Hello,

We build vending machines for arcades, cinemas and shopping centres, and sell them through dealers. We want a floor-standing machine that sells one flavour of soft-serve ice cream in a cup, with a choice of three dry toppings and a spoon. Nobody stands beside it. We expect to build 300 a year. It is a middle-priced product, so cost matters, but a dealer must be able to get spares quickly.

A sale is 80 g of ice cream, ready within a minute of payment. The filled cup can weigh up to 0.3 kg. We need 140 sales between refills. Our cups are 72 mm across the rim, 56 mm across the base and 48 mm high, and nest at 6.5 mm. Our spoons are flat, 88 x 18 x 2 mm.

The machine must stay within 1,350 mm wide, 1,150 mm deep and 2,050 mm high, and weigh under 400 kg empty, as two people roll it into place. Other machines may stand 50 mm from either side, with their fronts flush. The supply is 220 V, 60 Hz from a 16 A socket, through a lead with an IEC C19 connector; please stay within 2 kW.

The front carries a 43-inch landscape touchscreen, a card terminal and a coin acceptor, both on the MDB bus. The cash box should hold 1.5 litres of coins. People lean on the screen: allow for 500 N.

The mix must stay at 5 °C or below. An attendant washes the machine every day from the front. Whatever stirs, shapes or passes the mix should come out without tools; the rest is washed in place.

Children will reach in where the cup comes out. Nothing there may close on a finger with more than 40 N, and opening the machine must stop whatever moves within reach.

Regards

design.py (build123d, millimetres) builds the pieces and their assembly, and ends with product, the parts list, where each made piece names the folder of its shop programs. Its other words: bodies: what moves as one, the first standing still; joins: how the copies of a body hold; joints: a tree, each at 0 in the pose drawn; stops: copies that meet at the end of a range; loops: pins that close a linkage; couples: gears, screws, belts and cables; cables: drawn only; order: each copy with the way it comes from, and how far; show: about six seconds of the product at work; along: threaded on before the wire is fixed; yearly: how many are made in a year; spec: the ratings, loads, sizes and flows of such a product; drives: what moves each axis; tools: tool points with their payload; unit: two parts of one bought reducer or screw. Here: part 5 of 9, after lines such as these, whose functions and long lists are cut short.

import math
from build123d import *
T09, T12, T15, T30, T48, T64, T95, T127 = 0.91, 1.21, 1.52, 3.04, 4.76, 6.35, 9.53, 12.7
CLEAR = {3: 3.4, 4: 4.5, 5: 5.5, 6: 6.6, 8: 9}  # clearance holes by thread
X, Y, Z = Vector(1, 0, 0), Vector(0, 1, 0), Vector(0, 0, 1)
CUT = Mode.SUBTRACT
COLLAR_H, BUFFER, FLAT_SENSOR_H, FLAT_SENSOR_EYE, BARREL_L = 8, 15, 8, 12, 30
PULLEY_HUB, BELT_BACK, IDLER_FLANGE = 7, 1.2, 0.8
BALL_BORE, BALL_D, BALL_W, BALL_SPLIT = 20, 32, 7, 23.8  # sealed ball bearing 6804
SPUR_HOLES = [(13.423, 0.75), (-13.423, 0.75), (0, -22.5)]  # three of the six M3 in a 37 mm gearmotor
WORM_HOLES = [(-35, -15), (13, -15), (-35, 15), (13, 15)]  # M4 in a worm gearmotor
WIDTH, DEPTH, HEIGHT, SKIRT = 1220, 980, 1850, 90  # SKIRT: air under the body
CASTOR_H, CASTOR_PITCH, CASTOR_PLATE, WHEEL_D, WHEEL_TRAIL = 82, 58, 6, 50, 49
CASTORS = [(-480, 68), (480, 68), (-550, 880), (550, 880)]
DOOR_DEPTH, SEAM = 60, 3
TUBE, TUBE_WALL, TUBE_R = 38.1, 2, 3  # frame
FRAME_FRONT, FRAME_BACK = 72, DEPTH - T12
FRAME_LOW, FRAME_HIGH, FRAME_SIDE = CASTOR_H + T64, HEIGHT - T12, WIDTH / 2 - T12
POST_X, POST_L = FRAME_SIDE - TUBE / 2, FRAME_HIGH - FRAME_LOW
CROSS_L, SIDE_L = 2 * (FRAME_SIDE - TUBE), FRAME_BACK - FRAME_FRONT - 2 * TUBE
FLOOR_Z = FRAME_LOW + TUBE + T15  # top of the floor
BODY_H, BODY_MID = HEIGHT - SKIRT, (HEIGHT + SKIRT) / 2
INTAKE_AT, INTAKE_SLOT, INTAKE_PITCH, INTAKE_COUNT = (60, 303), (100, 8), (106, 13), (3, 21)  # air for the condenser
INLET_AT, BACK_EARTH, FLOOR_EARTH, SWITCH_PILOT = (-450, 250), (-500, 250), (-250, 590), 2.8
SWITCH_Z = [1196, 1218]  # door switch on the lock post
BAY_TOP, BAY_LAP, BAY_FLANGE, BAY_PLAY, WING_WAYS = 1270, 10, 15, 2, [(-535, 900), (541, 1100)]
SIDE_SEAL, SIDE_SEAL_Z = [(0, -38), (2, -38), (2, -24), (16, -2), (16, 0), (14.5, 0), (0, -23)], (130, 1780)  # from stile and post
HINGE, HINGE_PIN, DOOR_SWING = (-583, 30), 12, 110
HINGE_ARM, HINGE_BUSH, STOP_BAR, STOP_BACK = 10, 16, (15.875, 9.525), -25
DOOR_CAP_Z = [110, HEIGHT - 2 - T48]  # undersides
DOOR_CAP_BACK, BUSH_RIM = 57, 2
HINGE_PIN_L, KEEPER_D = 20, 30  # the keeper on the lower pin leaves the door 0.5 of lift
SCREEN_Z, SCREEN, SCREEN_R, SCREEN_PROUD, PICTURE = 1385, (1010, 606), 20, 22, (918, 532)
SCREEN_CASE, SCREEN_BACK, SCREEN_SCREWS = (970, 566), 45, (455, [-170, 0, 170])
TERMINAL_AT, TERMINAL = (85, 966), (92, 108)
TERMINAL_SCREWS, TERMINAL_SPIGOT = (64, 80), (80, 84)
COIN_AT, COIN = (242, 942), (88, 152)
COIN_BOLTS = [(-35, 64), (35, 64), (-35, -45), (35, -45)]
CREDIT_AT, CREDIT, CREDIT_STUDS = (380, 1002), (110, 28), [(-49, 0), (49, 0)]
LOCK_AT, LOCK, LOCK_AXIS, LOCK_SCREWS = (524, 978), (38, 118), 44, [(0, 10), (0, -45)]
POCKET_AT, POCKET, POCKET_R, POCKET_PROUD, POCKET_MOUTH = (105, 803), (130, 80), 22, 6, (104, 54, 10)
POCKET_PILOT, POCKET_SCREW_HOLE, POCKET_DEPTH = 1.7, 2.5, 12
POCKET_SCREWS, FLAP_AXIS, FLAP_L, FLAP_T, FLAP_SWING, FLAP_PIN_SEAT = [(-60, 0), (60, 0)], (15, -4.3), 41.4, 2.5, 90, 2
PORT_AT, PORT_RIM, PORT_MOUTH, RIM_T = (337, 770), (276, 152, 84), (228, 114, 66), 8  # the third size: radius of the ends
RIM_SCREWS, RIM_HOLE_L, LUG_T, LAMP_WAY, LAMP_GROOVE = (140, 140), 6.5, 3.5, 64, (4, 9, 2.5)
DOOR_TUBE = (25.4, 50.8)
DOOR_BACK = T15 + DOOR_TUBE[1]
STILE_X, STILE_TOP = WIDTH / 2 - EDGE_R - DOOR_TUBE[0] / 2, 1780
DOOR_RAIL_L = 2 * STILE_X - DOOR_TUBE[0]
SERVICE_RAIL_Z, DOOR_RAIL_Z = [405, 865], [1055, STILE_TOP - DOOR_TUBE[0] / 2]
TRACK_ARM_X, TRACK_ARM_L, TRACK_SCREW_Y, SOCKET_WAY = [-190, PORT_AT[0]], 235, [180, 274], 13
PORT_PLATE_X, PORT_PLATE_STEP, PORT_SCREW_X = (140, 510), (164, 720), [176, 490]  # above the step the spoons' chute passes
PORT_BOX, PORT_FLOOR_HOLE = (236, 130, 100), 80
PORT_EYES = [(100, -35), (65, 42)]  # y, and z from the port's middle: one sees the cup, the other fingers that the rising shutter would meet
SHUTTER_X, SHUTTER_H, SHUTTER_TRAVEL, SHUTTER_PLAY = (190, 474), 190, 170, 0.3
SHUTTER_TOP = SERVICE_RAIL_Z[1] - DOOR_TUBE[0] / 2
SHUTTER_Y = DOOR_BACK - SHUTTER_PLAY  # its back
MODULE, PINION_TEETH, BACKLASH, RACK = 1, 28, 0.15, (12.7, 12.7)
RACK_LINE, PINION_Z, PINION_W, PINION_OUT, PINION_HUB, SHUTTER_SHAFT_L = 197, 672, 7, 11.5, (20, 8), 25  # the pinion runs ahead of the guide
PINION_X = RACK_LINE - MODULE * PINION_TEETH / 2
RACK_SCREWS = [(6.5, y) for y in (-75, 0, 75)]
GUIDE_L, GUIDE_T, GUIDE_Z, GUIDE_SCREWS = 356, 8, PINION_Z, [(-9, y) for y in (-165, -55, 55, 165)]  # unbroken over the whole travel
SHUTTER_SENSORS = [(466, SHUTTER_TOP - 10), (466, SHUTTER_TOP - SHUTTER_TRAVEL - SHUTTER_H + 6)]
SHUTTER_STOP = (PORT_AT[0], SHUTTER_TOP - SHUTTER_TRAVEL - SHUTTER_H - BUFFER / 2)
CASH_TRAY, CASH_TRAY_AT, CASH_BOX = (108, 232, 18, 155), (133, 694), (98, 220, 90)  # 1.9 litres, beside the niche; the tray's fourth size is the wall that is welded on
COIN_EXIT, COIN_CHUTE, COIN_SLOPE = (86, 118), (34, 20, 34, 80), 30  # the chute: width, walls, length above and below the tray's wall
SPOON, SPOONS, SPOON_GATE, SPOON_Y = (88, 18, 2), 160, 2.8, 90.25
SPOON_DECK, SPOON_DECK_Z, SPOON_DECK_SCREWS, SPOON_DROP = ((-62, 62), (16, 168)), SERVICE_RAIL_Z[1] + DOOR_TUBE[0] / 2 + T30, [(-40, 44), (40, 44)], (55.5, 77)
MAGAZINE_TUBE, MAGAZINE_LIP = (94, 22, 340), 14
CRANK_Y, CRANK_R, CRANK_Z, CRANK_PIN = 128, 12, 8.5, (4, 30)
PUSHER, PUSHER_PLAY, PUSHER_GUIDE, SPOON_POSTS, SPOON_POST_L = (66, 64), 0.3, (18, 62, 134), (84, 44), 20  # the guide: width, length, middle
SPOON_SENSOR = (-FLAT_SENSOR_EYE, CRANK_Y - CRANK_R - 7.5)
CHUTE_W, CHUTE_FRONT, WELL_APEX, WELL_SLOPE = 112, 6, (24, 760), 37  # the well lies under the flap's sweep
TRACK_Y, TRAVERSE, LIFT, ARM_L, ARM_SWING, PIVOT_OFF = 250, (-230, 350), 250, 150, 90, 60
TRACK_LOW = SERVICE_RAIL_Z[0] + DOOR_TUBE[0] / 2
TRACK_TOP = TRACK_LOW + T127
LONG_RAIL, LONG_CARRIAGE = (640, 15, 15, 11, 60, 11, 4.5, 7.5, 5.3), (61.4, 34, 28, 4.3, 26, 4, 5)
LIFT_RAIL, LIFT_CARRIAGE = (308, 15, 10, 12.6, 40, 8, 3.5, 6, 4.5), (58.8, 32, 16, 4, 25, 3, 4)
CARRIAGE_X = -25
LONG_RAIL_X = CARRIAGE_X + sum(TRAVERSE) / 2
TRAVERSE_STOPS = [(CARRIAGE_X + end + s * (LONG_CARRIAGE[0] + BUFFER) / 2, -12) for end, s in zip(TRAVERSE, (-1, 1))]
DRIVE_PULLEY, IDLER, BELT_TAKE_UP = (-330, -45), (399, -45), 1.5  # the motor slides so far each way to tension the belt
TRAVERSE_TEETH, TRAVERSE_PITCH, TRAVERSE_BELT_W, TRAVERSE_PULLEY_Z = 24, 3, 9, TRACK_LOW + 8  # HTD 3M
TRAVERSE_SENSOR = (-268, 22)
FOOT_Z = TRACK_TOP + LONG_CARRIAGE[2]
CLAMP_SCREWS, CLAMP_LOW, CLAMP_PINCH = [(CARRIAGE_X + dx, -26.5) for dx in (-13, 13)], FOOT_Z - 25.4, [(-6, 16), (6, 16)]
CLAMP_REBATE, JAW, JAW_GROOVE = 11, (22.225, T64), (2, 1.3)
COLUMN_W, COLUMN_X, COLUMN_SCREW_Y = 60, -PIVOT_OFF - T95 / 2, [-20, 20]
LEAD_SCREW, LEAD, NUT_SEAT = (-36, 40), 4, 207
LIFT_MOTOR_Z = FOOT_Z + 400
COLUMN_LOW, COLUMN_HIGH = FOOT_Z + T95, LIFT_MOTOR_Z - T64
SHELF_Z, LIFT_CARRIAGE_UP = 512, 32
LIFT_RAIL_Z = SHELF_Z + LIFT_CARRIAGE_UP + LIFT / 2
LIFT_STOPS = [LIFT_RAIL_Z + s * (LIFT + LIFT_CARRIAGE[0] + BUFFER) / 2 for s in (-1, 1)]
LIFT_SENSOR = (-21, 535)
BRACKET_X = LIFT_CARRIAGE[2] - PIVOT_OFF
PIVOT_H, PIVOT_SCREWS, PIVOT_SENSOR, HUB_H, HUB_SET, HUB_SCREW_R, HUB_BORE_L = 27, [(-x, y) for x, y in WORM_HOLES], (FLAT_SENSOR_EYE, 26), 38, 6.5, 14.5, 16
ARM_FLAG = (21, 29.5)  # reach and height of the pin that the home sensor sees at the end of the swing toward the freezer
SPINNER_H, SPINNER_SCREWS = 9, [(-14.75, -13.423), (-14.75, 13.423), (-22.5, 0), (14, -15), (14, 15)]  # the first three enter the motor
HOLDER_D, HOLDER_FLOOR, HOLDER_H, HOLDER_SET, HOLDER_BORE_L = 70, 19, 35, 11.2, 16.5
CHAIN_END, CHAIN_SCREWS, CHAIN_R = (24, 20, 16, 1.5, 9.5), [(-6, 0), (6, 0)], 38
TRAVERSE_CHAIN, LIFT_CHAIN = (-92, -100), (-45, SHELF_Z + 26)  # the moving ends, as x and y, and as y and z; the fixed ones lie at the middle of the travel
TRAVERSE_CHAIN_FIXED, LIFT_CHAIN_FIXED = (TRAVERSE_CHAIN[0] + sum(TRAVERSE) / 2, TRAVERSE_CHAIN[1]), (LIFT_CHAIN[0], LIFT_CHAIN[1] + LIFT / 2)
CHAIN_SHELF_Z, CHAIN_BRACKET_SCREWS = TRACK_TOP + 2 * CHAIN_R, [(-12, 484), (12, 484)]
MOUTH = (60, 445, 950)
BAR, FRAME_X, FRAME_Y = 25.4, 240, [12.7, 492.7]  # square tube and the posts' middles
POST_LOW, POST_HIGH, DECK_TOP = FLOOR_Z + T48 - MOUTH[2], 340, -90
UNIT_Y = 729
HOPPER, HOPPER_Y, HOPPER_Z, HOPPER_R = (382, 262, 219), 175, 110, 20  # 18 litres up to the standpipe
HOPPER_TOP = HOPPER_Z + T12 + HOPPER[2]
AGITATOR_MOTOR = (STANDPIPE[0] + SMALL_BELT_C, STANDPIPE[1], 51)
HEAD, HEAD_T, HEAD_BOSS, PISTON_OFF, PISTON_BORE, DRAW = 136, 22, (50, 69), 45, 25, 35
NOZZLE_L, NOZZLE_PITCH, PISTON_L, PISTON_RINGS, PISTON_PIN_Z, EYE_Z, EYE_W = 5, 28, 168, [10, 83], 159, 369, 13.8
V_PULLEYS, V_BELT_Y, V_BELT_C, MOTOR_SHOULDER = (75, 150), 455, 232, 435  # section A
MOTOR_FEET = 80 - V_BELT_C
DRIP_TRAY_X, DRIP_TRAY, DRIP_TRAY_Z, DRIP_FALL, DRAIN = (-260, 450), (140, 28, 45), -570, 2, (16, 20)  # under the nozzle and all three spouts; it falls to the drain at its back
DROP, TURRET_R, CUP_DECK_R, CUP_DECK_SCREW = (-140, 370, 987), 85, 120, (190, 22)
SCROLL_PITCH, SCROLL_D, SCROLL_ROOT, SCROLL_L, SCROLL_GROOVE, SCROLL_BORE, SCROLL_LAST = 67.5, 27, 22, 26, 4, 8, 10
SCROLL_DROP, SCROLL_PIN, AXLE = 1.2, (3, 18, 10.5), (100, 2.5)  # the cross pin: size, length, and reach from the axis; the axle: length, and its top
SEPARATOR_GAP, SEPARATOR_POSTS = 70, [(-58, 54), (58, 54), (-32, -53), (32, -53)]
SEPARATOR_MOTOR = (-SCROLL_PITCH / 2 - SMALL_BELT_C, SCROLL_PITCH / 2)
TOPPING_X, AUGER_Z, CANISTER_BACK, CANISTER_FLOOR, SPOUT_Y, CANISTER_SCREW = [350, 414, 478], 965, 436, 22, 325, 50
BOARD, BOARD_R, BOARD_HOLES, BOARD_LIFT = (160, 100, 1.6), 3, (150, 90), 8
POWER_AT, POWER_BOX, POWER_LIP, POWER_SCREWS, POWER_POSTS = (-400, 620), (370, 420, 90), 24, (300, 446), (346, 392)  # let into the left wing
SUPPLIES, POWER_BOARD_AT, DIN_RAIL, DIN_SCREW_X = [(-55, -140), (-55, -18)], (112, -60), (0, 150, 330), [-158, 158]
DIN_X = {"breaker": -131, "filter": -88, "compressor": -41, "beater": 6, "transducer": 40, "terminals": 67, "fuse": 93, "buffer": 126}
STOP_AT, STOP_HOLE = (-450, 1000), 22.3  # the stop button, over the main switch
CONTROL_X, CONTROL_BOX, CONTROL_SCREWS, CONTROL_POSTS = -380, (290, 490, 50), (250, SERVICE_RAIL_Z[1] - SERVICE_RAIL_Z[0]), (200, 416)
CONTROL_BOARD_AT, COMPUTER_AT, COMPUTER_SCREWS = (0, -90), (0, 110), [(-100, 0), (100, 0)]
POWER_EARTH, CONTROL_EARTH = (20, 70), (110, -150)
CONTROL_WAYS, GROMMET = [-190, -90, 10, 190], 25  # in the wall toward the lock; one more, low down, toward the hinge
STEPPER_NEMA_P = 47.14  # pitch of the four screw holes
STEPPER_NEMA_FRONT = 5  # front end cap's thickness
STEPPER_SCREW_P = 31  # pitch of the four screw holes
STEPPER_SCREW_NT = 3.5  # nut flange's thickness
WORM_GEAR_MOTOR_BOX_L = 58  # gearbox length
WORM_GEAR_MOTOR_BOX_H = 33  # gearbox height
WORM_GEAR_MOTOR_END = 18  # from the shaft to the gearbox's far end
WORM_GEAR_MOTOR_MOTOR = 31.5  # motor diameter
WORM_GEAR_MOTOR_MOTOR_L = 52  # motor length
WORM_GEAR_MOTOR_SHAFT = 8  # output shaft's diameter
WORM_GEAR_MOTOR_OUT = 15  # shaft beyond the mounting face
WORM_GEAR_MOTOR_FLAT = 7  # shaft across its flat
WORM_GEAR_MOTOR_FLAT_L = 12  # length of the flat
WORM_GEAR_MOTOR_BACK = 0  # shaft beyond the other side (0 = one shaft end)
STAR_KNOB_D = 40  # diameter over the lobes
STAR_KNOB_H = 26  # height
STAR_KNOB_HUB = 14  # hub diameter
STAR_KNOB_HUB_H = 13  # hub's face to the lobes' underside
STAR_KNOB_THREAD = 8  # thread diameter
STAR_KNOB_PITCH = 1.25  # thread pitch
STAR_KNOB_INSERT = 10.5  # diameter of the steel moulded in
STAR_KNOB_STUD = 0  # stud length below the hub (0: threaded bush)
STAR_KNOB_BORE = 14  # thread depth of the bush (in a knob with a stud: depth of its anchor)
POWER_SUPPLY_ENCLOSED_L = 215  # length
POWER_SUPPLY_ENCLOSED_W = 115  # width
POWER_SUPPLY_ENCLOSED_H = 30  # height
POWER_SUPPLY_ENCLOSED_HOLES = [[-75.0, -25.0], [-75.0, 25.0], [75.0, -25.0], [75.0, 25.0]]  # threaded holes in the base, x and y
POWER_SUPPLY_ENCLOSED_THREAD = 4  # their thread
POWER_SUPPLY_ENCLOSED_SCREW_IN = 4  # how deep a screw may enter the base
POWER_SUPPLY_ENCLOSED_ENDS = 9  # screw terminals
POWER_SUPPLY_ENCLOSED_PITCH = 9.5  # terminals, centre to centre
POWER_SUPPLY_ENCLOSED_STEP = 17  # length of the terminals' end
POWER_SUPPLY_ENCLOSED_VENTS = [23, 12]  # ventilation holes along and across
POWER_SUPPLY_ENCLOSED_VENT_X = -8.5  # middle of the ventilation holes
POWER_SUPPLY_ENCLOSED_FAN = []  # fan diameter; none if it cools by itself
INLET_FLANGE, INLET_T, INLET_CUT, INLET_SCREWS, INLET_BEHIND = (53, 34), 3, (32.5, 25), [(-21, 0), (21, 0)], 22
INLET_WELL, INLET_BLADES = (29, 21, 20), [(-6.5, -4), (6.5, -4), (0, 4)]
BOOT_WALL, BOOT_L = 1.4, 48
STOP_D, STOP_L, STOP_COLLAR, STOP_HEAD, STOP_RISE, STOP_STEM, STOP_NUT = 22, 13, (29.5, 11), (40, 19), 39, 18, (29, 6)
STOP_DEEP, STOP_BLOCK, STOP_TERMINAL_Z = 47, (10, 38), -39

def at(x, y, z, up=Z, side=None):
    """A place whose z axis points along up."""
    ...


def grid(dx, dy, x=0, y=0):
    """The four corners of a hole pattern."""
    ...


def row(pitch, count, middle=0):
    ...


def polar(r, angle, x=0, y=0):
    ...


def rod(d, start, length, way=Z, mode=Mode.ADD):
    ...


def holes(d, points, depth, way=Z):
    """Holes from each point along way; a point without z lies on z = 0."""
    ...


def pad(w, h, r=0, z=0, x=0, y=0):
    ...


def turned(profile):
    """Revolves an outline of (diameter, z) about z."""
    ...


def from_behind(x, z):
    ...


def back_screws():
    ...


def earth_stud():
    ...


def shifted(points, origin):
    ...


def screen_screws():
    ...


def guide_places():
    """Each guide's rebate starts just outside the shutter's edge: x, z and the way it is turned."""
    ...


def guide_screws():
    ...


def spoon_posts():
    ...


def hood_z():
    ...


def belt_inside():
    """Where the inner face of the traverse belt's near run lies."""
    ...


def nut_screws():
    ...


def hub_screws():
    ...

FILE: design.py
def make_worm_gear_motor_motor():
    back = WORM_GEAR_MOTOR_END - WORM_GEAR_MOTOR_BOX_L - WORM_GEAR_MOTOR_MOTOR_L
    with BuildPart() as motor:
        with Locations(Location((back + WORM_GEAR_MOTOR_MOTOR_L / 2, 0, -WORM_GEAR_MOTOR_BOX_H / 2), (0, 90, 0))):
            Cylinder(WORM_GEAR_MOTOR_MOTOR / 2, WORM_GEAR_MOTOR_MOTOR_L)
        fillet(motor.faces().sort_by(Axis.X)[0].edges(), 1.5)
        with Locations(Location((back - 1.2, 0, -WORM_GEAR_MOTOR_BOX_H / 2), (0, 90, 0))):
            Cylinder(WORM_GEAR_MOTOR_MOTOR * 0.2, 2.4)  # the rear bearing
    return motor.part


def make_worm_gear_motor_shaft(out=WORM_GEAR_MOTOR_OUT):
    with BuildPart() as shaft:
        with Locations((0, 0, (out - WORM_GEAR_MOTOR_BOX_H - WORM_GEAR_MOTOR_BACK) / 2)):
            Cylinder(WORM_GEAR_MOTOR_SHAFT / 2, out + WORM_GEAR_MOTOR_BOX_H + WORM_GEAR_MOTOR_BACK)
        chamfer(shaft.edges().filter_by(GeomType.CIRCLE), 0.4)
        with Locations((WORM_GEAR_MOTOR_FLAT, 0, out - WORM_GEAR_MOTOR_FLAT_L / 2)):
            Box(WORM_GEAR_MOTOR_SHAFT, WORM_GEAR_MOTOR_SHAFT, WORM_GEAR_MOTOR_FLAT_L, mode=Mode.SUBTRACT)
        if WORM_GEAR_MOTOR_BACK:
            with Locations((WORM_GEAR_MOTOR_FLAT, 0, WORM_GEAR_MOTOR_FLAT_L / 2 - WORM_GEAR_MOTOR_BOX_H - WORM_GEAR_MOTOR_BACK)):
                Box(WORM_GEAR_MOTOR_SHAFT, WORM_GEAR_MOTOR_SHAFT, WORM_GEAR_MOTOR_FLAT_L, mode=Mode.SUBTRACT)
    return shaft.part


def make_star_knob_knob():
    with BuildPart() as knob:
        with BuildSketch(Plane.XY.offset(STAR_KNOB_HUB_H)) as star:
            Circle(STAR_KNOB_D / 2)
            with PolarLocations(STAR_KNOB_D * 0.56, 7):
                Circle(STAR_KNOB_D * 0.15, mode=Mode.SUBTRACT)
            fillet(star.vertices(), STAR_KNOB_D * 0.06)
        extrude(amount=STAR_KNOB_H - STAR_KNOB_HUB_H)
        with Locations((0, 0, STAR_KNOB_H - STAR_KNOB_D * 0.9)):
            Sphere(STAR_KNOB_D * 0.9, mode=Mode.INTERSECT)  # domed top
        fillet(knob.faces().sort_by(Axis.Z)[-1].edges(), STAR_KNOB_D * 0.03)
        Cylinder(STAR_KNOB_HUB / 2, STAR_KNOB_HUB_H, align=(Align.CENTER, Align.CENTER, Align.MIN))
        Cylinder(STAR_KNOB_INSERT / 2, STAR_KNOB_BORE + 1, align=(Align.CENTER, Align.CENTER, Align.MIN), mode=Mode.SUBTRACT)
    return knob.part


def make_star_knob_insert():
    with BuildPart() as insert:
        Cylinder(STAR_KNOB_INSERT / 2, STAR_KNOB_BORE + 1, align=(Align.CENTER, Align.CENTER, Align.MIN))
        if STAR_KNOB_STUD:
            Cylinder(STAR_KNOB_THREAD / 2, STAR_KNOB_STUD, align=(Align.CENTER, Align.CENTER, Align.MAX))
            chamfer(insert.edges().sort_by(Axis.Z)[0], STAR_KNOB_PITCH * 0.6)
        else:
            Cylinder(STAR_KNOB_THREAD / 2, STAR_KNOB_BORE, align=(Align.CENTER, Align.CENTER, Align.MIN), mode=Mode.SUBTRACT)
    return insert.part


def make_power_supply_enclosed_supply():
    edge = POWER_SUPPLY_ENCLOSED_L / 2 - POWER_SUPPLY_ENCLOSED_STEP  # the cover ends here, the terminals begin
    side = -POWER_SUPPLY_ENCLOSED_W / 2 + 3 + POWER_SUPPLY_ENCLOSED_ENDS * POWER_SUPPLY_ENCLOSED_PITCH / 2  # middle of the terminals
    low = Align.CENTER, Align.CENTER, Align.MIN
    with BuildPart() as supply:
        with Locations((-POWER_SUPPLY_ENCLOSED_STEP / 2, 0, 0)):
            Box(POWER_SUPPLY_ENCLOSED_L - POWER_SUPPLY_ENCLOSED_STEP, POWER_SUPPLY_ENCLOSED_W, POWER_SUPPLY_ENCLOSED_H, align=low)
        Box(POWER_SUPPLY_ENCLOSED_L, POWER_SUPPLY_ENCLOSED_W, 1.5, align=low)
        with Locations((edge + POWER_SUPPLY_ENCLOSED_STEP / 2 - 1, side, 0)):
            Box(POWER_SUPPLY_ENCLOSED_STEP - 2, POWER_SUPPLY_ENCLOSED_ENDS * POWER_SUPPLY_ENCLOSED_PITCH + 1.5, POWER_SUPPLY_ENCLOSED_H - 13, align=low)
        with Locations(*[(edge + POWER_SUPPLY_ENCLOSED_STEP / 2 - 1, side + (k - POWER_SUPPLY_ENCLOSED_ENDS / 2) * POWER_SUPPLY_ENCLOSED_PITCH, 0) for k in range(POWER_SUPPLY_ENCLOSED_ENDS + 1)]):
            Box(POWER_SUPPLY_ENCLOSED_STEP - 2, 1.5, POWER_SUPPLY_ENCLOSED_H - 5, align=low)
        with Locations(*[(edge + POWER_SUPPLY_ENCLOSED_STEP / 2, side + (k + 0.5 - POWER_SUPPLY_ENCLOSED_ENDS / 2) * POWER_SUPPLY_ENCLOSED_PITCH, POWER_SUPPLY_ENCLOSED_H - 13) for k in range(POWER_SUPPLY_ENCLOSED_ENDS)]):
            Cylinder(POWER_SUPPLY_ENCLOSED_PITCH * 0.35, 2.5, align=low)  # terminal screws
        with Locations(*[(edge + POWER_SUPPLY_ENCLOSED_STEP / 2, side + (k + 0.5 - POWER_SUPPLY_ENCLOSED_ENDS / 2) * POWER_SUPPLY_ENCLOSED_PITCH, POWER_SUPPLY_ENCLOSED_H - 10.5) for k in range(POWER_SUPPLY_ENCLOSED_ENDS)]):
            Box(POWER_SUPPLY_ENCLOSED_PITCH * 0.6, 1, 1.6, mode=Mode.SUBTRACT)
        with Locations(Location((edge, POWER_SUPPLY_ENCLOSED_W / 2 - 5, POWER_SUPPLY_ENCLOSED_H / 2), (0, 90, 0))):
            Cylinder(2.5, 4, align=low)  # trims the output voltage
        with Locations((POWER_SUPPLY_ENCLOSED_VENT_X, 0, POWER_SUPPLY_ENCLOSED_H)):
            with GridLocations(8, 8, *POWER_SUPPLY_ENCLOSED_VENTS):
                Cylinder(2.5, 2, mode=Mode.SUBTRACT)
        for fan in POWER_SUPPLY_ENCLOSED_FAN:
            with BuildSketch(Plane.XY.offset(POWER_SUPPLY_ENCLOSED_H)):
                with Locations((-POWER_SUPPLY_ENCLOSED_L / 2 + fan / 2 + 8, 0)):
                    for r in (1, 0.78, 0.56):
                        Circle(r * fan / 2)
                        Circle(r * fan / 2 - 4, mode=Mode.SUBTRACT)
                    Rectangle(fan, 3, mode=Mode.SUBTRACT)
                    Rectangle(3, fan, mode=Mode.SUBTRACT)
            extrude(amount=-1, mode=Mode.SUBTRACT)
        with Locations(*[(x, y, 0) for x, y in POWER_SUPPLY_ENCLOSED_HOLES]):
            Cylinder(POWER_SUPPLY_ENCLOSED_THREAD / 2, POWER_SUPPLY_ENCLOSED_SCREW_IN, align=low, mode=Mode.SUBTRACT)
    return supply.part


def make_mains_inlet():
    floor = INLET_T - INLET_WELL[2]
    with BuildPart() as inlet:
        extrude(pad(*INLET_FLANGE, 6), INLET_T)
        extrude(pad(INLET_CUT[0] - 0.4, INLET_CUT[1] - 0.4, 3), -INLET_BEHIND)
        extrude(pad(*INLET_WELL[:2], 2.5, floor), INLET_WELL[2], mode=CUT)
        for x, y in INLET_BLADES:
            extrude(pad(5, 2, 0, floor, x, y), 17)
            extrude(pad(6.3, 0.8, 0, -INLET_BEHIND, x, y), -9)  # tabs
        holes(CLEAR[3], INLET_SCREWS, INLET_T)
    return inlet.part


def make_inlet_boot():
    """Stretched over the inlet from behind, it covers the tabs."""
    wide, high, front = INLET_CUT[0] - 1.1, INLET_CUT[1] - 1.1, -T12 - 4
    with BuildPart() as boot:
        extrude(pad(wide + 2 * BOOT_WALL, high + 2 * BOOT_WALL, 3 + BOOT_WALL, front), -BOOT_L)
        extrude(pad(wide, high, 3, front), BOOT_WALL - BOOT_L, mode=CUT)
        extrude(pad(9, 15, 4, front, 0, -1.5), -BOOT_L, mode=CUT)
    return boot.part


def make_stop_body():
    (collar, high), bore = STOP_COLLAR, STOP_STEM + 0.3
    with BuildPart() as body:
        turned([(0, -STOP_L), (STOP_D, -STOP_L), (STOP_D, 0), (collar, 0), (collar, high), (bore, high), (bore, high - 6), (0, high - 6)])
    return body.part


def make_stop_head():
    (head, high), stem = STOP_HEAD, STOP_COLLAR[1] - 0.8
    with BuildPart() as mushroom:
        rod(head, (0, 0, STOP_RISE - high), high)
        fillet(mushroom.edges().group_by(Axis.Z)[-1], high / 2)
        rod(STOP_STEM, (0, 0, stem), STOP_RISE - high - stem)
    return mushroom.part


def make_stop_nut():
    with BuildPart() as nut:
        rod(STOP_NUT[0], (0, 0, 0), STOP_NUT[1])
        holes(3, [polar(STOP_NUT[0] / 2, 30 * k) for k in range(12)], STOP_NUT[1])
        holes(STOP_D, [(0, 0)], STOP_NUT[1])
    return nut.part


def make_stop_contacts():
    """Two break contacts on the coupling, a screw terminal at each of their ends."""
    wide, long = STOP_BLOCK
    with BuildPart() as contacts:
        extrude(pad(STOP_COLLAR[0], STOP_COLLAR[0], 2, -STOP_L), -6)
        for x in row(wide, 2):
            extrude(pad(wide - 0.3, long, 0, -STOP_L - 6, x), STOP_L + 6 - STOP_DEEP)
        for x, y in grid(wide, long):
            extrude(pad(4.5, 12, 0, STOP_TERMINAL_Z, x, y), 2.25, both=True, mode=CUT)
        holes(6.5, [(x, y, -STOP_DEEP) for x, y in grid(wide, long - 10)], 2)
    return contacts.part


# ---------------------------------------------------------------- where each copy stands
def on(place, points, z=0, up=Z):
    """Places at these points of a piece or group, at its height z."""
    return [place * at(x, y, z, up) for x, y in points]


def front(x, z):
    return at(x, 0, z, -Y)


def axial(y):
    return FREEZER * at(0, y, 0, Y)


def clipped(device):
    return on(POWER, [(DIN_X[device], DIN_RAIL[1])], T12)


# A standard part that serves in several places is one piece: its copies are numbered on through these further uses.
ALSO_AS = {
    "Floor earth screw": ["Back earth screw"], "Floor earth nut": ["Back earth nut"], "Earth screw": ["Door earth screw"], "Earth nut": ["Door earth nut"],
    "Control post screw": ["Control lid screw"], "Power post screw": ["Power lid screw"], "Motion board standoff": ["Freezer board standoff"], "Motion board screw": ["Freezer board screw"],
    "Port screw": ["Spoon deck screw"], "Fascia screw": ["Splash screw", "Drip tray screw"], "Flange screw": ["Keeper screw"], "Nozzle screw": ["Spoon post screw"],
    "Separator screw": ["Separator post screw", "Spoon plate screw", "Chain bracket screw"], "Auger motor screw": ["Agitator motor screw", "Separator motor screw", "Spoon motor screw"],
    "Traverse sensor screw": ["Lift sensor screw", "Head sensor screw", "Turret sensor screw"], "Lift motor screw": ["Spoon sensor screw"], "Port sensor nut": ["Shutter sensor nut", "Cup sensor nut"],
    "Holder set screw": ["Crank set screw"], "Upper screw bush": ["Lower screw bush"], "Foot bolt": ["Unit bolt"], "Foot nut": ["Unit nut"], "Clinch nut": ["Wing nut"], "Power grommet": ["Wing grommet", "Hose grommet"],
}


def placed(name, piece):
    return [place * piece for use in (name, *ALSO_AS.get(name, ())) for place in PLACES[use]]


RAIL_LEVELS = [FRAME_LOW + TUBE / 2, BODY_MID, FRAME_HIGH - TUBE / 2]
DOOR_MIDDLE, TONGUE_Y = T15 + DOOR_TUBE[1] / 2, FRAME_FRONT + TUBE + 0.1
BACK = at(0, FRAME_BACK, BODY_MID, Y, -X)
KEEPER = at(*HINGE, DOOR_CAP_Z[0] - BUSH_RIM - T127 + HINGE_PIN_L)
INLET = at(INLET_AT[0], DEPTH, INLET_AT[1], Y, -X)
WINGS = at(0, MOUTH[1] + T12, 0, -Y)
STOP_BUTTON = WINGS * at(*STOP_AT, T12)
DOOR_SWITCH = at(POST_X - TUBE / 2, FRAME_FRONT + TUBE / 2, sum(SWITCH_Z) / 2, -X)
LOCK_SPINDLE = front(LOCK_AT[0], LOCK_AT[1] + LOCK_AXIS)
PORT_PLATE = at(0, DOOR_BACK + T30, 0, -Y)
PORT_NICHE = PORT_PLATE * at(*PORT_AT, -PORT_BOX[2])
PORT_SENSORS = [at(PORT_AT[0] + PORT_BOX[0] / 2, y, PORT_AT[1] + z, -X) for y, z in PORT_EYES]
SHUTTER_DRIVE = PORT_PLATE * at(PINION_X, PINION_Z, 0)
RACK_PLACE = at(RACK_LINE, SHUTTER_Y - T30, SHUTTER_TOP - SHUTTER_H / 2, -Y)
CASH = at(PORT_AT[0] - (PORT_BOX[0] + CASH_TRAY[1]) / 2, *CASH_TRAY_AT, Z, -Y)
SPOON_DECK_TOP = at(POCKET_AT[0], 0, SPOON_DECK_Z)
SPOON_DRIVE = SPOON_DECK_TOP * at(0, CRANK_Y, T64 + SPOON_POST_L + T30, -Z)
SPOON_CRANK = SPOON_DECK_TOP * at(0, CRANK_Y, CRANK_Z)
CONTROL = at(CONTROL_X, DOOR_BACK, sum(SERVICE_RAIL_Z) / 2, Y, -X)
MOTION_BOARD = CONTROL * at(*CONTROL_BOARD_AT, BOARD_LIFT)
CARRIER = at(0, TRACK_Y, 0)
TRACK, FOOT, SHELF = (CARRIER * at(0, 0, z) for z in (TRACK_LOW, FOOT_Z, SHELF_Z))
TRAVERSE_DRIVE = TRACK * at(*DRIVE_PULLEY, 0)
BELT_CLAMP = CARRIER * at(CARRIAGE_X, belt_inside() + BELT_BACK, CLAMP_LOW, -Y)
COLUMN_FACE = CARRIER * at(-PIVOT_OFF, 0, 0, X)
COLUMN_BACK = CARRIER * at(-PIVOT_OFF - T95, 0, 0, -X, -Y)

CHAIN_ENDS = [CARRIER * place for place in (at(*TRAVERSE_CHAIN_FIXED, TRACK_TOP, Z, -X), at(*TRAVERSE_CHAIN, CHAIN_SHELF_Z, Z, -X),
                                            at(-PIVOT_OFF - T95 - T30, *LIFT_CHAIN_FIXED, -X, Z), at(BRACKET_X + T30, *LIFT_CHAIN, X, Z))]
LIFT_DRIVE = CARRIER * at(*LEAD_SCREW, LIFT_MOTOR_Z, -Z, -X)
ARM_DRIVE = SHELF * at(0, 0, -T30, Z, -X)
SPINNER = SHELF * at(ARM_L, 0, HUB_H + T64)
FREEZER = at(*MOUTH)
MOUTH_FACE = at(*MOUTH, -Y)
LID = FREEZER * at(0, HOPPER_Y, HOPPER_TOP)
TRAY = FREEZER * Pos(DRIP_TRAY_X[0], -T09 - 2, DRIP_TRAY_Z) * Rot(-DRIP_FALL, 0, 0) * at(0, -DRIP_TRAY[0] / 2, 0, Z, -Y)
UNIT = at(MOUTH[0], UNIT_Y, FLOOR_Z, Z, -X)
AGITATOR_DRIVE = FREEZER * at(*AGITATOR_MOTOR)
BEATER_MOTOR = FREEZER * at(0, MOTOR_SHOULDER, MOTOR_FEET, -Z, Y)
NOZZLE = FREEZER * at(0, -PISTON_OFF, -HEAD / 2)
ACTUATOR_SEATS = [MOUTH_FACE * at(-s * EYE_W / 2, EYE_Z - HEAD / 2, T30, Z, X * s) for s in (1, -1)]
MAGAZINE = at(*DROP)
SCROLLS, SCROLL_PULLEY_Z = grid(SCROLL_PITCH, SCROLL_PITCH), 1.1 - SEPARATOR_GAP
# Each cup screw is clocked to its place round the hole, so that all four carry a rim at one height.
CUP_SCREWS = [MAGAZINE * at(x, y, -SCROLL_DROP - SCROLL_L, Z, Vector(x, y)) for x, y in SCROLLS]
SEPARATOR_DRIVE = MAGAZINE * at(*SEPARATOR_MOTOR, -SEPARATOR_GAP, -Z, -X)
TURRET_DRIVE, TURRET = MAGAZINE * at(0, -TURRET_R, 0, Z, Y), MAGAZINE * at(0, -TURRET_R, T30)
CANISTERS = [at(x, CANISTER_BACK, AUGER_Z, -Y) for x in TOPPING_X]
AUGER_DRIVES = [at(x, MOUTH[1], AUGER_Z, -Y, -X) for x in TOPPING_X]
POWER = at(POWER_AT[0], MOUTH[1] - T12 + POWER_BOX[2], POWER_AT[1], -Y)
FREEZER_BOARD = POWER * at(*POWER_BOARD_AT, BOARD_LIFT, Z, Y)

PLACES = {
    # Cabinet
    "Hinge post": [at(-POST_X, FRAME_FRONT + TUBE / 2, FRAME_LOW)],
    "Lock post": [at(POST_X, FRAME_FRONT + TUBE / 2, FRAME_LOW)],
    "Rear post": [at(-POST_X, FRAME_BACK - TUBE / 2, FRAME_LOW), at(POST_X, FRAME_BACK - TUBE / 2, FRAME_HIGH, -Z, -X)],
    "Cross rail": [at(-CROSS_L / 2, y, z, X) for z in RAIL_LEVELS[::2] for y in (FRAME_FRONT + TUBE / 2, FRAME_BACK - TUBE / 2)],
    "Side rail": [at(x, FRAME_FRONT + TUBE, z, Y) for z in RAIL_LEVELS for x in (-POST_X, POST_X)] + [at(MOUTH[0] + s * FRAME_X, FRAME_FRONT + TUBE, RAIL_LEVELS[0], Y) for s in (-1, 1)],
    "Floor": [at(0, 0, FLOOR_Z - T15)],
    "Floor earth screw": [at(*FLOOR_EARTH, FLOOR_Z - T15, -Z)],
    "Floor earth nut": [at(*FLOOR_EARTH, FLOOR_Z)],
    "Roof": [at(0, (FRAME_FRONT + FRAME_BACK) / 2, FRAME_HIGH)],
    "Side panel": [at(s * WIDTH / 2, DOOR_DEPTH + SEAM, BODY_MID, X * -s) for s in (-1, 1)],
    "Left wing": [WINGS],
    "Right wing": [WINGS],
    "Bay roof": [at(0, 0, BAY_TOP)],
    "Wing nut": on(WINGS, grid(*POWER_SCREWS, *POWER_AT), 0, -Z),
    "Wing grommet": on(WINGS, WING_WAYS),
    "Back panel": [BACK],
    "Back screw": on(BACK, back_screws(), T12),
    "Intake frame": on(BACK, [from_behind(*INTAKE_AT)], 0, -Z),
    "Intake filter": on(BACK, [from_behind(*INTAKE_AT)], T12),
    "Castor pad": [at(x, y, CASTOR_H) for x, y in CASTORS],
    "Castor plate": [at(x, y, CASTOR_H) for x, y in CASTORS],
    "Castor body": [at(x, y, CASTOR_H) for x, y in CASTORS],
    "Castor wheel": [at(x, y, CASTOR_H) for x, y in CASTORS],
    "Castor foot": [at(x, y, CASTOR_H) for x, y in CASTORS],
    "Castor screw": [at(*p, CASTOR_H - CASTOR_PLATE, -Z) for castor in CASTORS for p in grid(CASTOR_PITCH, CASTOR_PITCH, *castor)],
    "Hinge plate": [at(*HINGE, z - BUSH_RIM - T127) for z in DOOR_CAP_Z],
    "Hinge pin": [at(*HINGE, z - BUSH_RIM - T127) for z in DOOR_CAP_Z],
    "Hinge keeper": [KEEPER],
    "Keeper screw": on(KEEPER, [(0, 0)], T48),
    "Door seal": [at(-450, (FRAME_FRONT + DOOR_CAP_BACK) / 2, z, X) for z in (DOOR_CAP_Z[0] + 2, DOOR_CAP_Z[1] - 1)],
    "Door switch": [DOOR_SWITCH],
    "Door switch screw": on(DOOR_SWITCH, [(0, -11), (0, 11)], 16),
    "Mains inlet": [INLET],
    "Inlet boot": [INLET],
    "Back earth screw": on(BACK, [earth_stud()], T12),
    "Back earth nut": on(BACK, [earth_stud()], 0, -Z),
    "Inlet screw": on(INLET, INLET_SCREWS, INLET_T),
    "Inlet nut": on(INLET, INLET_SCREWS, -T12, -Z),
    "Stop body": [STOP_BUTTON],
    "Stop head": [STOP_BUTTON],
    "Stop nut": on(WINGS, [STOP_AT], 0, -Z),
    "Stop contacts": [STOP_BUTTON],
    # Door
    "Door skin": [front(0, 0)],
    "Door cap": [at(0, 0, z) for z in DOOR_CAP_Z],
    "Door stile": [at(s * STILE_X, DOOR_MIDDLE, DOOR_CAP_Z[0] + T48) for s in (-1, 1)],
    "Door rail": [at(-DOOR_RAIL_L / 2, DOOR_MIDDLE, z, X) for z in DOOR_RAIL_Z],
    "Service rail": [at(-DOOR_RAIL_L / 2, DOOR_MIDDLE, z, X) for z in SERVICE_RAIL_Z],
    "Track arm": [at(x, DOOR_BACK, SERVICE_RAIL_Z[0], Y) for x in TRACK_ARM_X],
    "Hinge bush": [at(*HINGE, z, -Z) for z in DOOR_CAP_Z],
    "Door stop": [at(*HINGE, z - STOP_BAR[1]) for z in DOOR_CAP_Z],
    "Side seal": [at(s * (STILE_X + DOOR_TUBE[0] / 2), FRAME_FRONT, z, Z * s, X * s) for s, z in zip((1, -1), SIDE_SEAL_Z)],
    "Lock plate": [LOCK_SPINDLE * at(0, 0, -DOOR_BACK - T48)],
    "Screen case": [front(0, SCREEN_Z)],
    "Screen glass": [front(0, SCREEN_Z)],
    "Screen panel": [front(0, SCREEN_Z)],
    "Screen bracket": [at(s * SCREEN_SCREWS[0], T15, SCREEN_Z, Y, X * s) for s in (-1, 1)],
    "Screen screw": on(front(0, SCREEN_Z), screen_screws(), -SCREEN_BACK - T15, -Z),
    "Terminal base": [front(*TERMINAL_AT)],
    "Terminal shell": [front(*TERMINAL_AT)],
    "Terminal display": [front(*TERMINAL_AT)],
    "Terminal slot": [front(*TERMINAL_AT)],
    "Terminal screw": on(front(*TERMINAL_AT), grid(*TERMINAL_SCREWS), -T15, -Z),
    "Coin plate": [front(*COIN_AT)],
    "Coin mechanism": [front(*COIN_AT)],
    "Coin screw": on(front(*COIN_AT), COIN_BOLTS, 4),
    "Coin nut": on(front(*COIN_AT), COIN_BOLTS, -T15, -Z),
    "Credit case": [front(*CREDIT_AT)],
    "Credit lens": [front(*CREDIT_AT)],
    "Credit nut": on(front(*CREDIT_AT), CREDIT_STUDS, -T15, -Z),
    "Lock housing": [front(*LOCK_AT)],
    "Lock screw": on(front(*LOCK_AT), LOCK_SCREWS, -T15, -Z),
    "Lock handle": [LOCK_SPINDLE],
    "Lock spindle": [LOCK_SPINDLE],
    "Lock tongue": [LOCK_SPINDLE * at(0, 0, -TONGUE_Y - T95)],
    "Tongue washer": on(LOCK_SPINDLE, [(0, 0)], -TONGUE_Y - T95, -Z),
    "Tongue screw": on(LOCK_SPINDLE, [(0, 0)], -TONGUE_Y - T95 - 2, -Z),
    "Spoon pocket": [front(*POCKET_AT)],
    "Pocket screw": on(front(*POCKET_AT), POCKET_SCREWS, -T15, -Z),
    "Flap pin": [front(*POCKET_AT) * at(-54, *FLAP_AXIS, X)],
    "Spoon flap": [front(*POCKET_AT) * at(0, *FLAP_AXIS)],
    "Port rim": [front(*PORT_AT)],
    "Port lamp": [front(*PORT_AT)],
    "Port liner": [front(*PORT_AT)],
    "Rim screw": on(front(*PORT_AT), grid(*RIM_SCREWS), -T15 - LUG_T, -Z),
    "Port plate": [PORT_PLATE],
    "Port box": [PORT_NICHE],
    "Port screw": on(PORT_PLATE, [(x, z) for x in PORT_SCREW_X for z in SERVICE_RAIL_Z], 0, -Z),
    "Port sensor": [place * at(0, 0, T12 + 5) for place in PORT_SENSORS],
    "Port sensor nut": [place * side for place in PORT_SENSORS for side in (at(0, 0, T12), at(0, 0, 0, -Z))],
    "Port drip tray": [at(PORT_AT[0], 111, TRACK_LOW)],
    "Shutter guide": [at(x, DOOR_BACK, z, -Y, X * -s) for x, z, s in guide_places()],
    "Guide screw": on(PORT_PLATE, guide_screws(), T30 + GUIDE_T),
    "Shutter buffer": on(PORT_PLATE, [SHUTTER_STOP], T30),
    "Shutter sensor": on(PORT_PLATE, SHUTTER_SENSORS, T30 - 0.3),
    "Shutter sensor nut": on(PORT_PLATE, SHUTTER_SENSORS, 0, -Z),
    "Shutter gearbox": [SHUTTER_DRIVE],
    "Shutter motor": [SHUTTER_DRIVE],
    "Shutter motor screw": on(SHUTTER_DRIVE, WORM_HOLES, T30),
    "Cash tray": [CASH],
    "Cash box": [CASH * at(0, 0, T30)],
    "Coin chute": [at(PORT_AT[0] - PORT_BOX[0] / 2, sum(COIN_EXIT) / 2, CASH_TRAY_AT[1] + CASH_TRAY[3], Z, -Y) * Pos(0, -T30, 0.02) * Rot(COIN_SLOPE, 0, 0) * Pos(0, -COIN_CHUTE[3], 0)],
    "Shutter motor shaft": [SHUTTER_DRIVE],
    "Shutter pinion": [SHUTTER_DRIVE * at(0, 0, PINION_OUT)],
    "Pinion set screw": [SHUTTER_DRIVE * at(3 + 6, 0, PINION_OUT + PINION_W + PINION_HUB[1] / 2, X)],
    "Shutter": [at(sum(SHUTTER_X) / 2, SHUTTER_Y, SHUTTER_TOP - SHUTTER_H / 2, -Y)],
    "Shutter rack": [RACK_PLACE],
    "Rack screw": on(RACK_PLACE, RACK_SCREWS, RACK[1]),
    # Spoon dispenser
    "Spoon deck": [SPOON_DECK_TOP],
    "Spoon magazine": [SPOON_DECK_TOP * at(0, SPOON_Y - MAGAZINE_TUBE[1] / 2, 0, Y, -X)],
    "Spoon chute": [at(POCKET_AT[0], SPOON_DROP[1] + T12, WELL_APEX[1] - 6, -Y)],
    "Spoon well": [at(POCKET_AT[0], *WELL_APEX) * Rot(WELL_SLOPE, 0, 0)],
    "Spoon hood": [at(POCKET_AT[0] + CHUTE_W / 2 - T12 - 0.1, (DOOR_BACK + POCKET_DEPTH + 0.5) / 2, hood_z(), Z, Y)],
    "Spoon deck screw": on(SPOON_DECK_TOP, SPOON_DECK_SCREWS),
    "Pusher guide": [SPOON_DECK_TOP * at(s * SPOON_POSTS[0] / 2, PUSHER_GUIDE[2], 0, Z, X * -s) for s in (-1, 1)],
    "Spoon post": on(SPOON_DECK_TOP, spoon_posts(), T64),
    "Spoon post screw": on(SPOON_DECK_TOP, spoon_posts(), -T30, -Z),
    "Spoon motor plate": [SPOON_DECK_TOP * at(0, CRANK_Y, T64 + SPOON_POST_L)],
    "Spoon plate screw": on(SPOON_DECK_TOP, spoon_posts(), T64 + SPOON_POST_L + T30),
    "Spoon motor": [SPOON_DRIVE],
    "Spoon motor screw": on(SPOON_DRIVE, SPUR_HOLES, T30),
    "Spoon sensor": [SPOON_DECK_TOP * at(*SPOON_SENSOR, -T30, -Z)],
    "Spoon sensor screw": on(SPOON_DECK_TOP, [SPOON_SENSOR], -T30 - FLAT_SENSOR_H, -Z),
    "Spoon motor shaft": [SPOON_DRIVE * Rot(0, 0, 180)],
    "Spoon crank": [SPOON_CRANK],
    "Crank set screw": [SPOON_CRANK * at(0, 2.5 + 8, T127 / 2, Y)],
    "Crank pin": [SPOON_CRANK * at(0, -CRANK_R, T127 - CRANK_PIN[1])],
    "Spoon pusher": [SPOON_DECK_TOP],
    "Spoon stack": [SPOON_DECK_TOP * at(0, SPOON_Y, T15)],
    # Control box in the door
    "Control box": [CONTROL],
    "Control box screw": on(CONTROL, grid(*CONTROL_SCREWS), T12),
    "Control post": on(CONTROL, grid(*CONTROL_POSTS), T12),
    "Control post screw": on(CONTROL, grid(*CONTROL_POSTS), 0, -Z),
    "Door earth screw": on(CONTROL, [CONTROL_EARTH], 0, -Z),
    "Door earth nut": on(CONTROL, [CONTROL_EARTH], T12),
    "Control lid": [CONTROL * at(0, 0, T12 + CONTROL_BOX[2])],
    "Control lid screw": on(CONTROL, grid(*CONTROL_POSTS), 2 * T12 + CONTROL_BOX[2]),
    "Control grommet": [CONTROL * at(s * CONTROL_BOX[0] / 2, y, CONTROL_BOX[2] / 2, X * -s) for s, ys in ((-1, CONTROL_WAYS), (1, CONTROL_WAYS[:1])) for y in ys],
    "Motion board": [MOTION_BOARD],
    "Motion board standoff": on(MOTION_BOARD, grid(*BOARD_HOLES), -BOARD_LIFT),
    "Motion board screw": on(MOTION_BOARD, grid(*BOARD_HOLES), BOARD[2]),
    "Computer": [CONTROL * at(*COMPUTER_AT, T12)],
    "Computer screw": on(CONTROL, shifted(COMPUTER_SCREWS, COMPUTER_AT), T12 + 1.5),
    # Traverse
    "Track": [TRACK],
    "Track screw": [at(x, y, TRACK_TOP) for x in TRACK_ARM_X for y in TRACK_SCREW_Y],
    "Track nut": [at(x, y, TRACK_LOW - TUBE_WALL, -Z) for x in TRACK_ARM_X for y in TRACK_SCREW_Y],
    "Traverse rail": on(TRACK, [(LONG_RAIL_X, 0)], T127),
    "Traverse rail screw": on(TRACK, [(x, 0) for x in row(LONG_RAIL[4], LONG_RAIL[5], LONG_RAIL_X)], T127 + LONG_RAIL[2] - LONG_RAIL[8]),
    "Traverse buffer": on(TRACK, TRAVERSE_STOPS, T127),
    "Traverse sensor": on(TRACK, [TRAVERSE_SENSOR], T127),
    "Traverse sensor screw": on(TRACK, [TRAVERSE_SENSOR], T127 + FLAT_SENSOR_H),
    "Traverse motor caps": [TRAVERSE_DRIVE],
    "Traverse motor stator": [TRAVERSE_DRIVE],
    "Traverse motor screw": on(TRAVERSE_DRIVE, grid(STEPPER_NEMA_P, STEPPER_NEMA_P), -STEPPER_NEMA_FRONT, -Z),
    "Traverse motor nut": on(TRAVERSE_DRIVE, grid(STEPPER_NEMA_P, STEPPER_NEMA_P), T127),
    "Idler washer": on(TRACK, [IDLER], T127),
    "Idler axle": on(TRACK, [IDLER], T127 + 1),
    "Traverse belt": [CARRIER * at(0, 0, TRAVERSE_PULLEY_Z)],
    "Traverse motor shaft": [TRAVERSE_DRIVE],
    "Traverse pulley": [CARRIER * at(*DRIVE_PULLEY, TRAVERSE_PULLEY_Z)],
    "Traverse set screw": [CARRIER * at(*DRIVE_PULLEY, TRAVERSE_PULLEY_Z) * at(0, 3.5 + 6, PULLEY_HUB / 2, Y)],
    "Idler": on(TRACK, [IDLER], T127 + 1 + IDLER_FLANGE - PULLEY_HUB),
    "Traverse carriage": on(TRACK, [(CARRIAGE_X, 0)], T127),
    "Column foot": [FOOT],
    "Foot screw": on(FOOT, grid(LONG_CARRIAGE[4], LONG_CARRIAGE[4], CARRIAGE_X), T95),
    "Belt clamp": [BELT_CLAMP],
    "Clamp screw": on(FOOT, CLAMP_SCREWS, T95),
    "Belt jaw": [BELT_CLAMP * at(0, 0, BELT_BACK)],
    "Jaw screw": on(BELT_CLAMP, CLAMP_PINCH, BELT_BACK + JAW[1]),
    "Column": [CARRIER * at(-PIVOT_OFF - T95, 0, COLUMN_LOW, X)],
    "Column screw": on(FOOT, [(COLUMN_X, y) for y in COLUMN_SCREW_Y], 0, -Z),
    "Chain bracket": [COLUMN_BACK],
    "Chain bracket screw": on(COLUMN_BACK, CHAIN_BRACKET_SCREWS, T30),
    "Chain end": CHAIN_ENDS,
    "Chain screw": [place for end in CHAIN_ENDS for place in on(end, CHAIN_SCREWS, CHAIN_END[3])],
    "Column top": [CARRIER * at(0, 0, COLUMN_HIGH)],
    "Column top screw": on(CARRIER, [(COLUMN_X, y) for y in COLUMN_SCREW_Y], LIFT_MOTOR_Z),
    "Lift rail": [CARRIER * at(-PIVOT_OFF, 0, LIFT_RAIL_Z, X, Z)],
    "Lift rail screw": on(COLUMN_FACE, [(0, z) for z in row(LIFT_RAIL[4], LIFT_RAIL[5], LIFT_RAIL_Z)], LIFT_RAIL[2] - LIFT_RAIL[8]),
    "Lift buffer": on(COLUMN_FACE, [(0, z) for z in LIFT_STOPS]),
    "Lift sensor": [COLUMN_FACE * at(*LIFT_SENSOR, 0, Z, Y)],
    "Lift sensor screw": on(COLUMN_FACE, [LIFT_SENSOR], FLAT_SENSOR_H),
    "Lift motor caps": [LIFT_DRIVE],
    "Lift motor stator": [LIFT_DRIVE],
    "Lift motor screw": on(LIFT_DRIVE, grid(STEPPER_SCREW_P, STEPPER_SCREW_P), T64),
    "Lead screw bush": on(FOOT, [LEAD_SCREW], T95),
    "Lead screw": [LIFT_DRIVE],
    # Lift, arm and spinner
    "Lift carriage": [CARRIER * at(-PIVOT_OFF, 0, SHELF_Z + LIFT_CARRIAGE_UP, X, Z)],
    "Lift bracket": [SHELF],
    "Bracket screw": on(COLUMN_FACE, grid(LIFT_CARRIAGE[4], LIFT_CARRIAGE[4], 0, SHELF_Z + LIFT_CARRIAGE_UP), LIFT_CARRIAGE[2] + T30),
    "Lift nut": [SHELF * at(*LEAD_SCREW, NUT_SEAT, -Z)],
    "Lift nut screw": on(SHELF, nut_screws(), STEPPER_SCREW_NT),
    "Arm gearbox": [ARM_DRIVE],
    "Arm motor": [ARM_DRIVE],
    "Pivot housing": [SHELF],
    "Pivot screw": on(SHELF, PIVOT_SCREWS, PIVOT_H),
    "Pivot outer ring": [SHELF * at(0, 0, PIVOT_H - k * BALL_W) for k in (2, 1)],
    "Arm sensor": [SHELF * at(*PIVOT_SENSOR, PIVOT_H, Z, -X)],
    "Arm sensor screw": on(SHELF, [PIVOT_SENSOR], PIVOT_H + FLAT_SENSOR_H),
    "Arm motor shaft": [SHELF * at(0, 0, -T30, Z, -Y)],
    "Pivot inner ring": [SHELF * at(0, 0, PIVOT_H - k * BALL_W) for k in (2, 1)],
    "Arm hub": [SHELF],
    "Hub set screw": [SHELF * at(0, -3 - 6, HUB_SET, -Y)],
    "Arm flag": [SHELF * at(ARM_FLAG[0], 0, ARM_FLAG[1], -X)],
    "Cup arm": [SHELF * at(0, 0, HUB_H)],
    "Arm screw": on(SHELF, hub_screws(), HUB_H + T64),
    "Spinner motor": [SPINNER * at(0, 0, -T64, Z, -Y)],
    "Spinner housing": [SPINNER],
    "Spinner screw": on(SPINNER, SPINNER_SCREWS, SPINNER_H),
    "Spinner outer ring": [SPINNER * at(0, 0, SPINNER_H - BALL_W)],
    "Spinner motor shaft": [SPINNER * at(0, 0, -T64, Z, -Y)],
    "Spinner inner ring": [SPINNER * at(0, 0, SPINNER_H - BALL_W)],
    "Cup holder": [SPINNER],
    "Holder set screw": [SPINNER * at(2.5 + 8, 0, HOLDER_SET, X)],
    "Cup": [SPINNER * at(0, 0, HOLDER_FLOOR)],
    # Freezer frame and refrigeration
    "Freezer foot": [FREEZER * at(s * FRAME_X, y, POST_LOW - T48, Z, X * s) for y in FRAME_Y for s in (-1, 1)],
    "Freezer front post": on(FREEZER, [(s * FRAME_X, FRAME_Y[0]) for s in (-1, 1)], POST_LOW),
    "Freezer rear post": on(FREEZER, [(s * FRAME_X, FRAME_Y[1]) for s in (-1, 1)], POST_LOW),
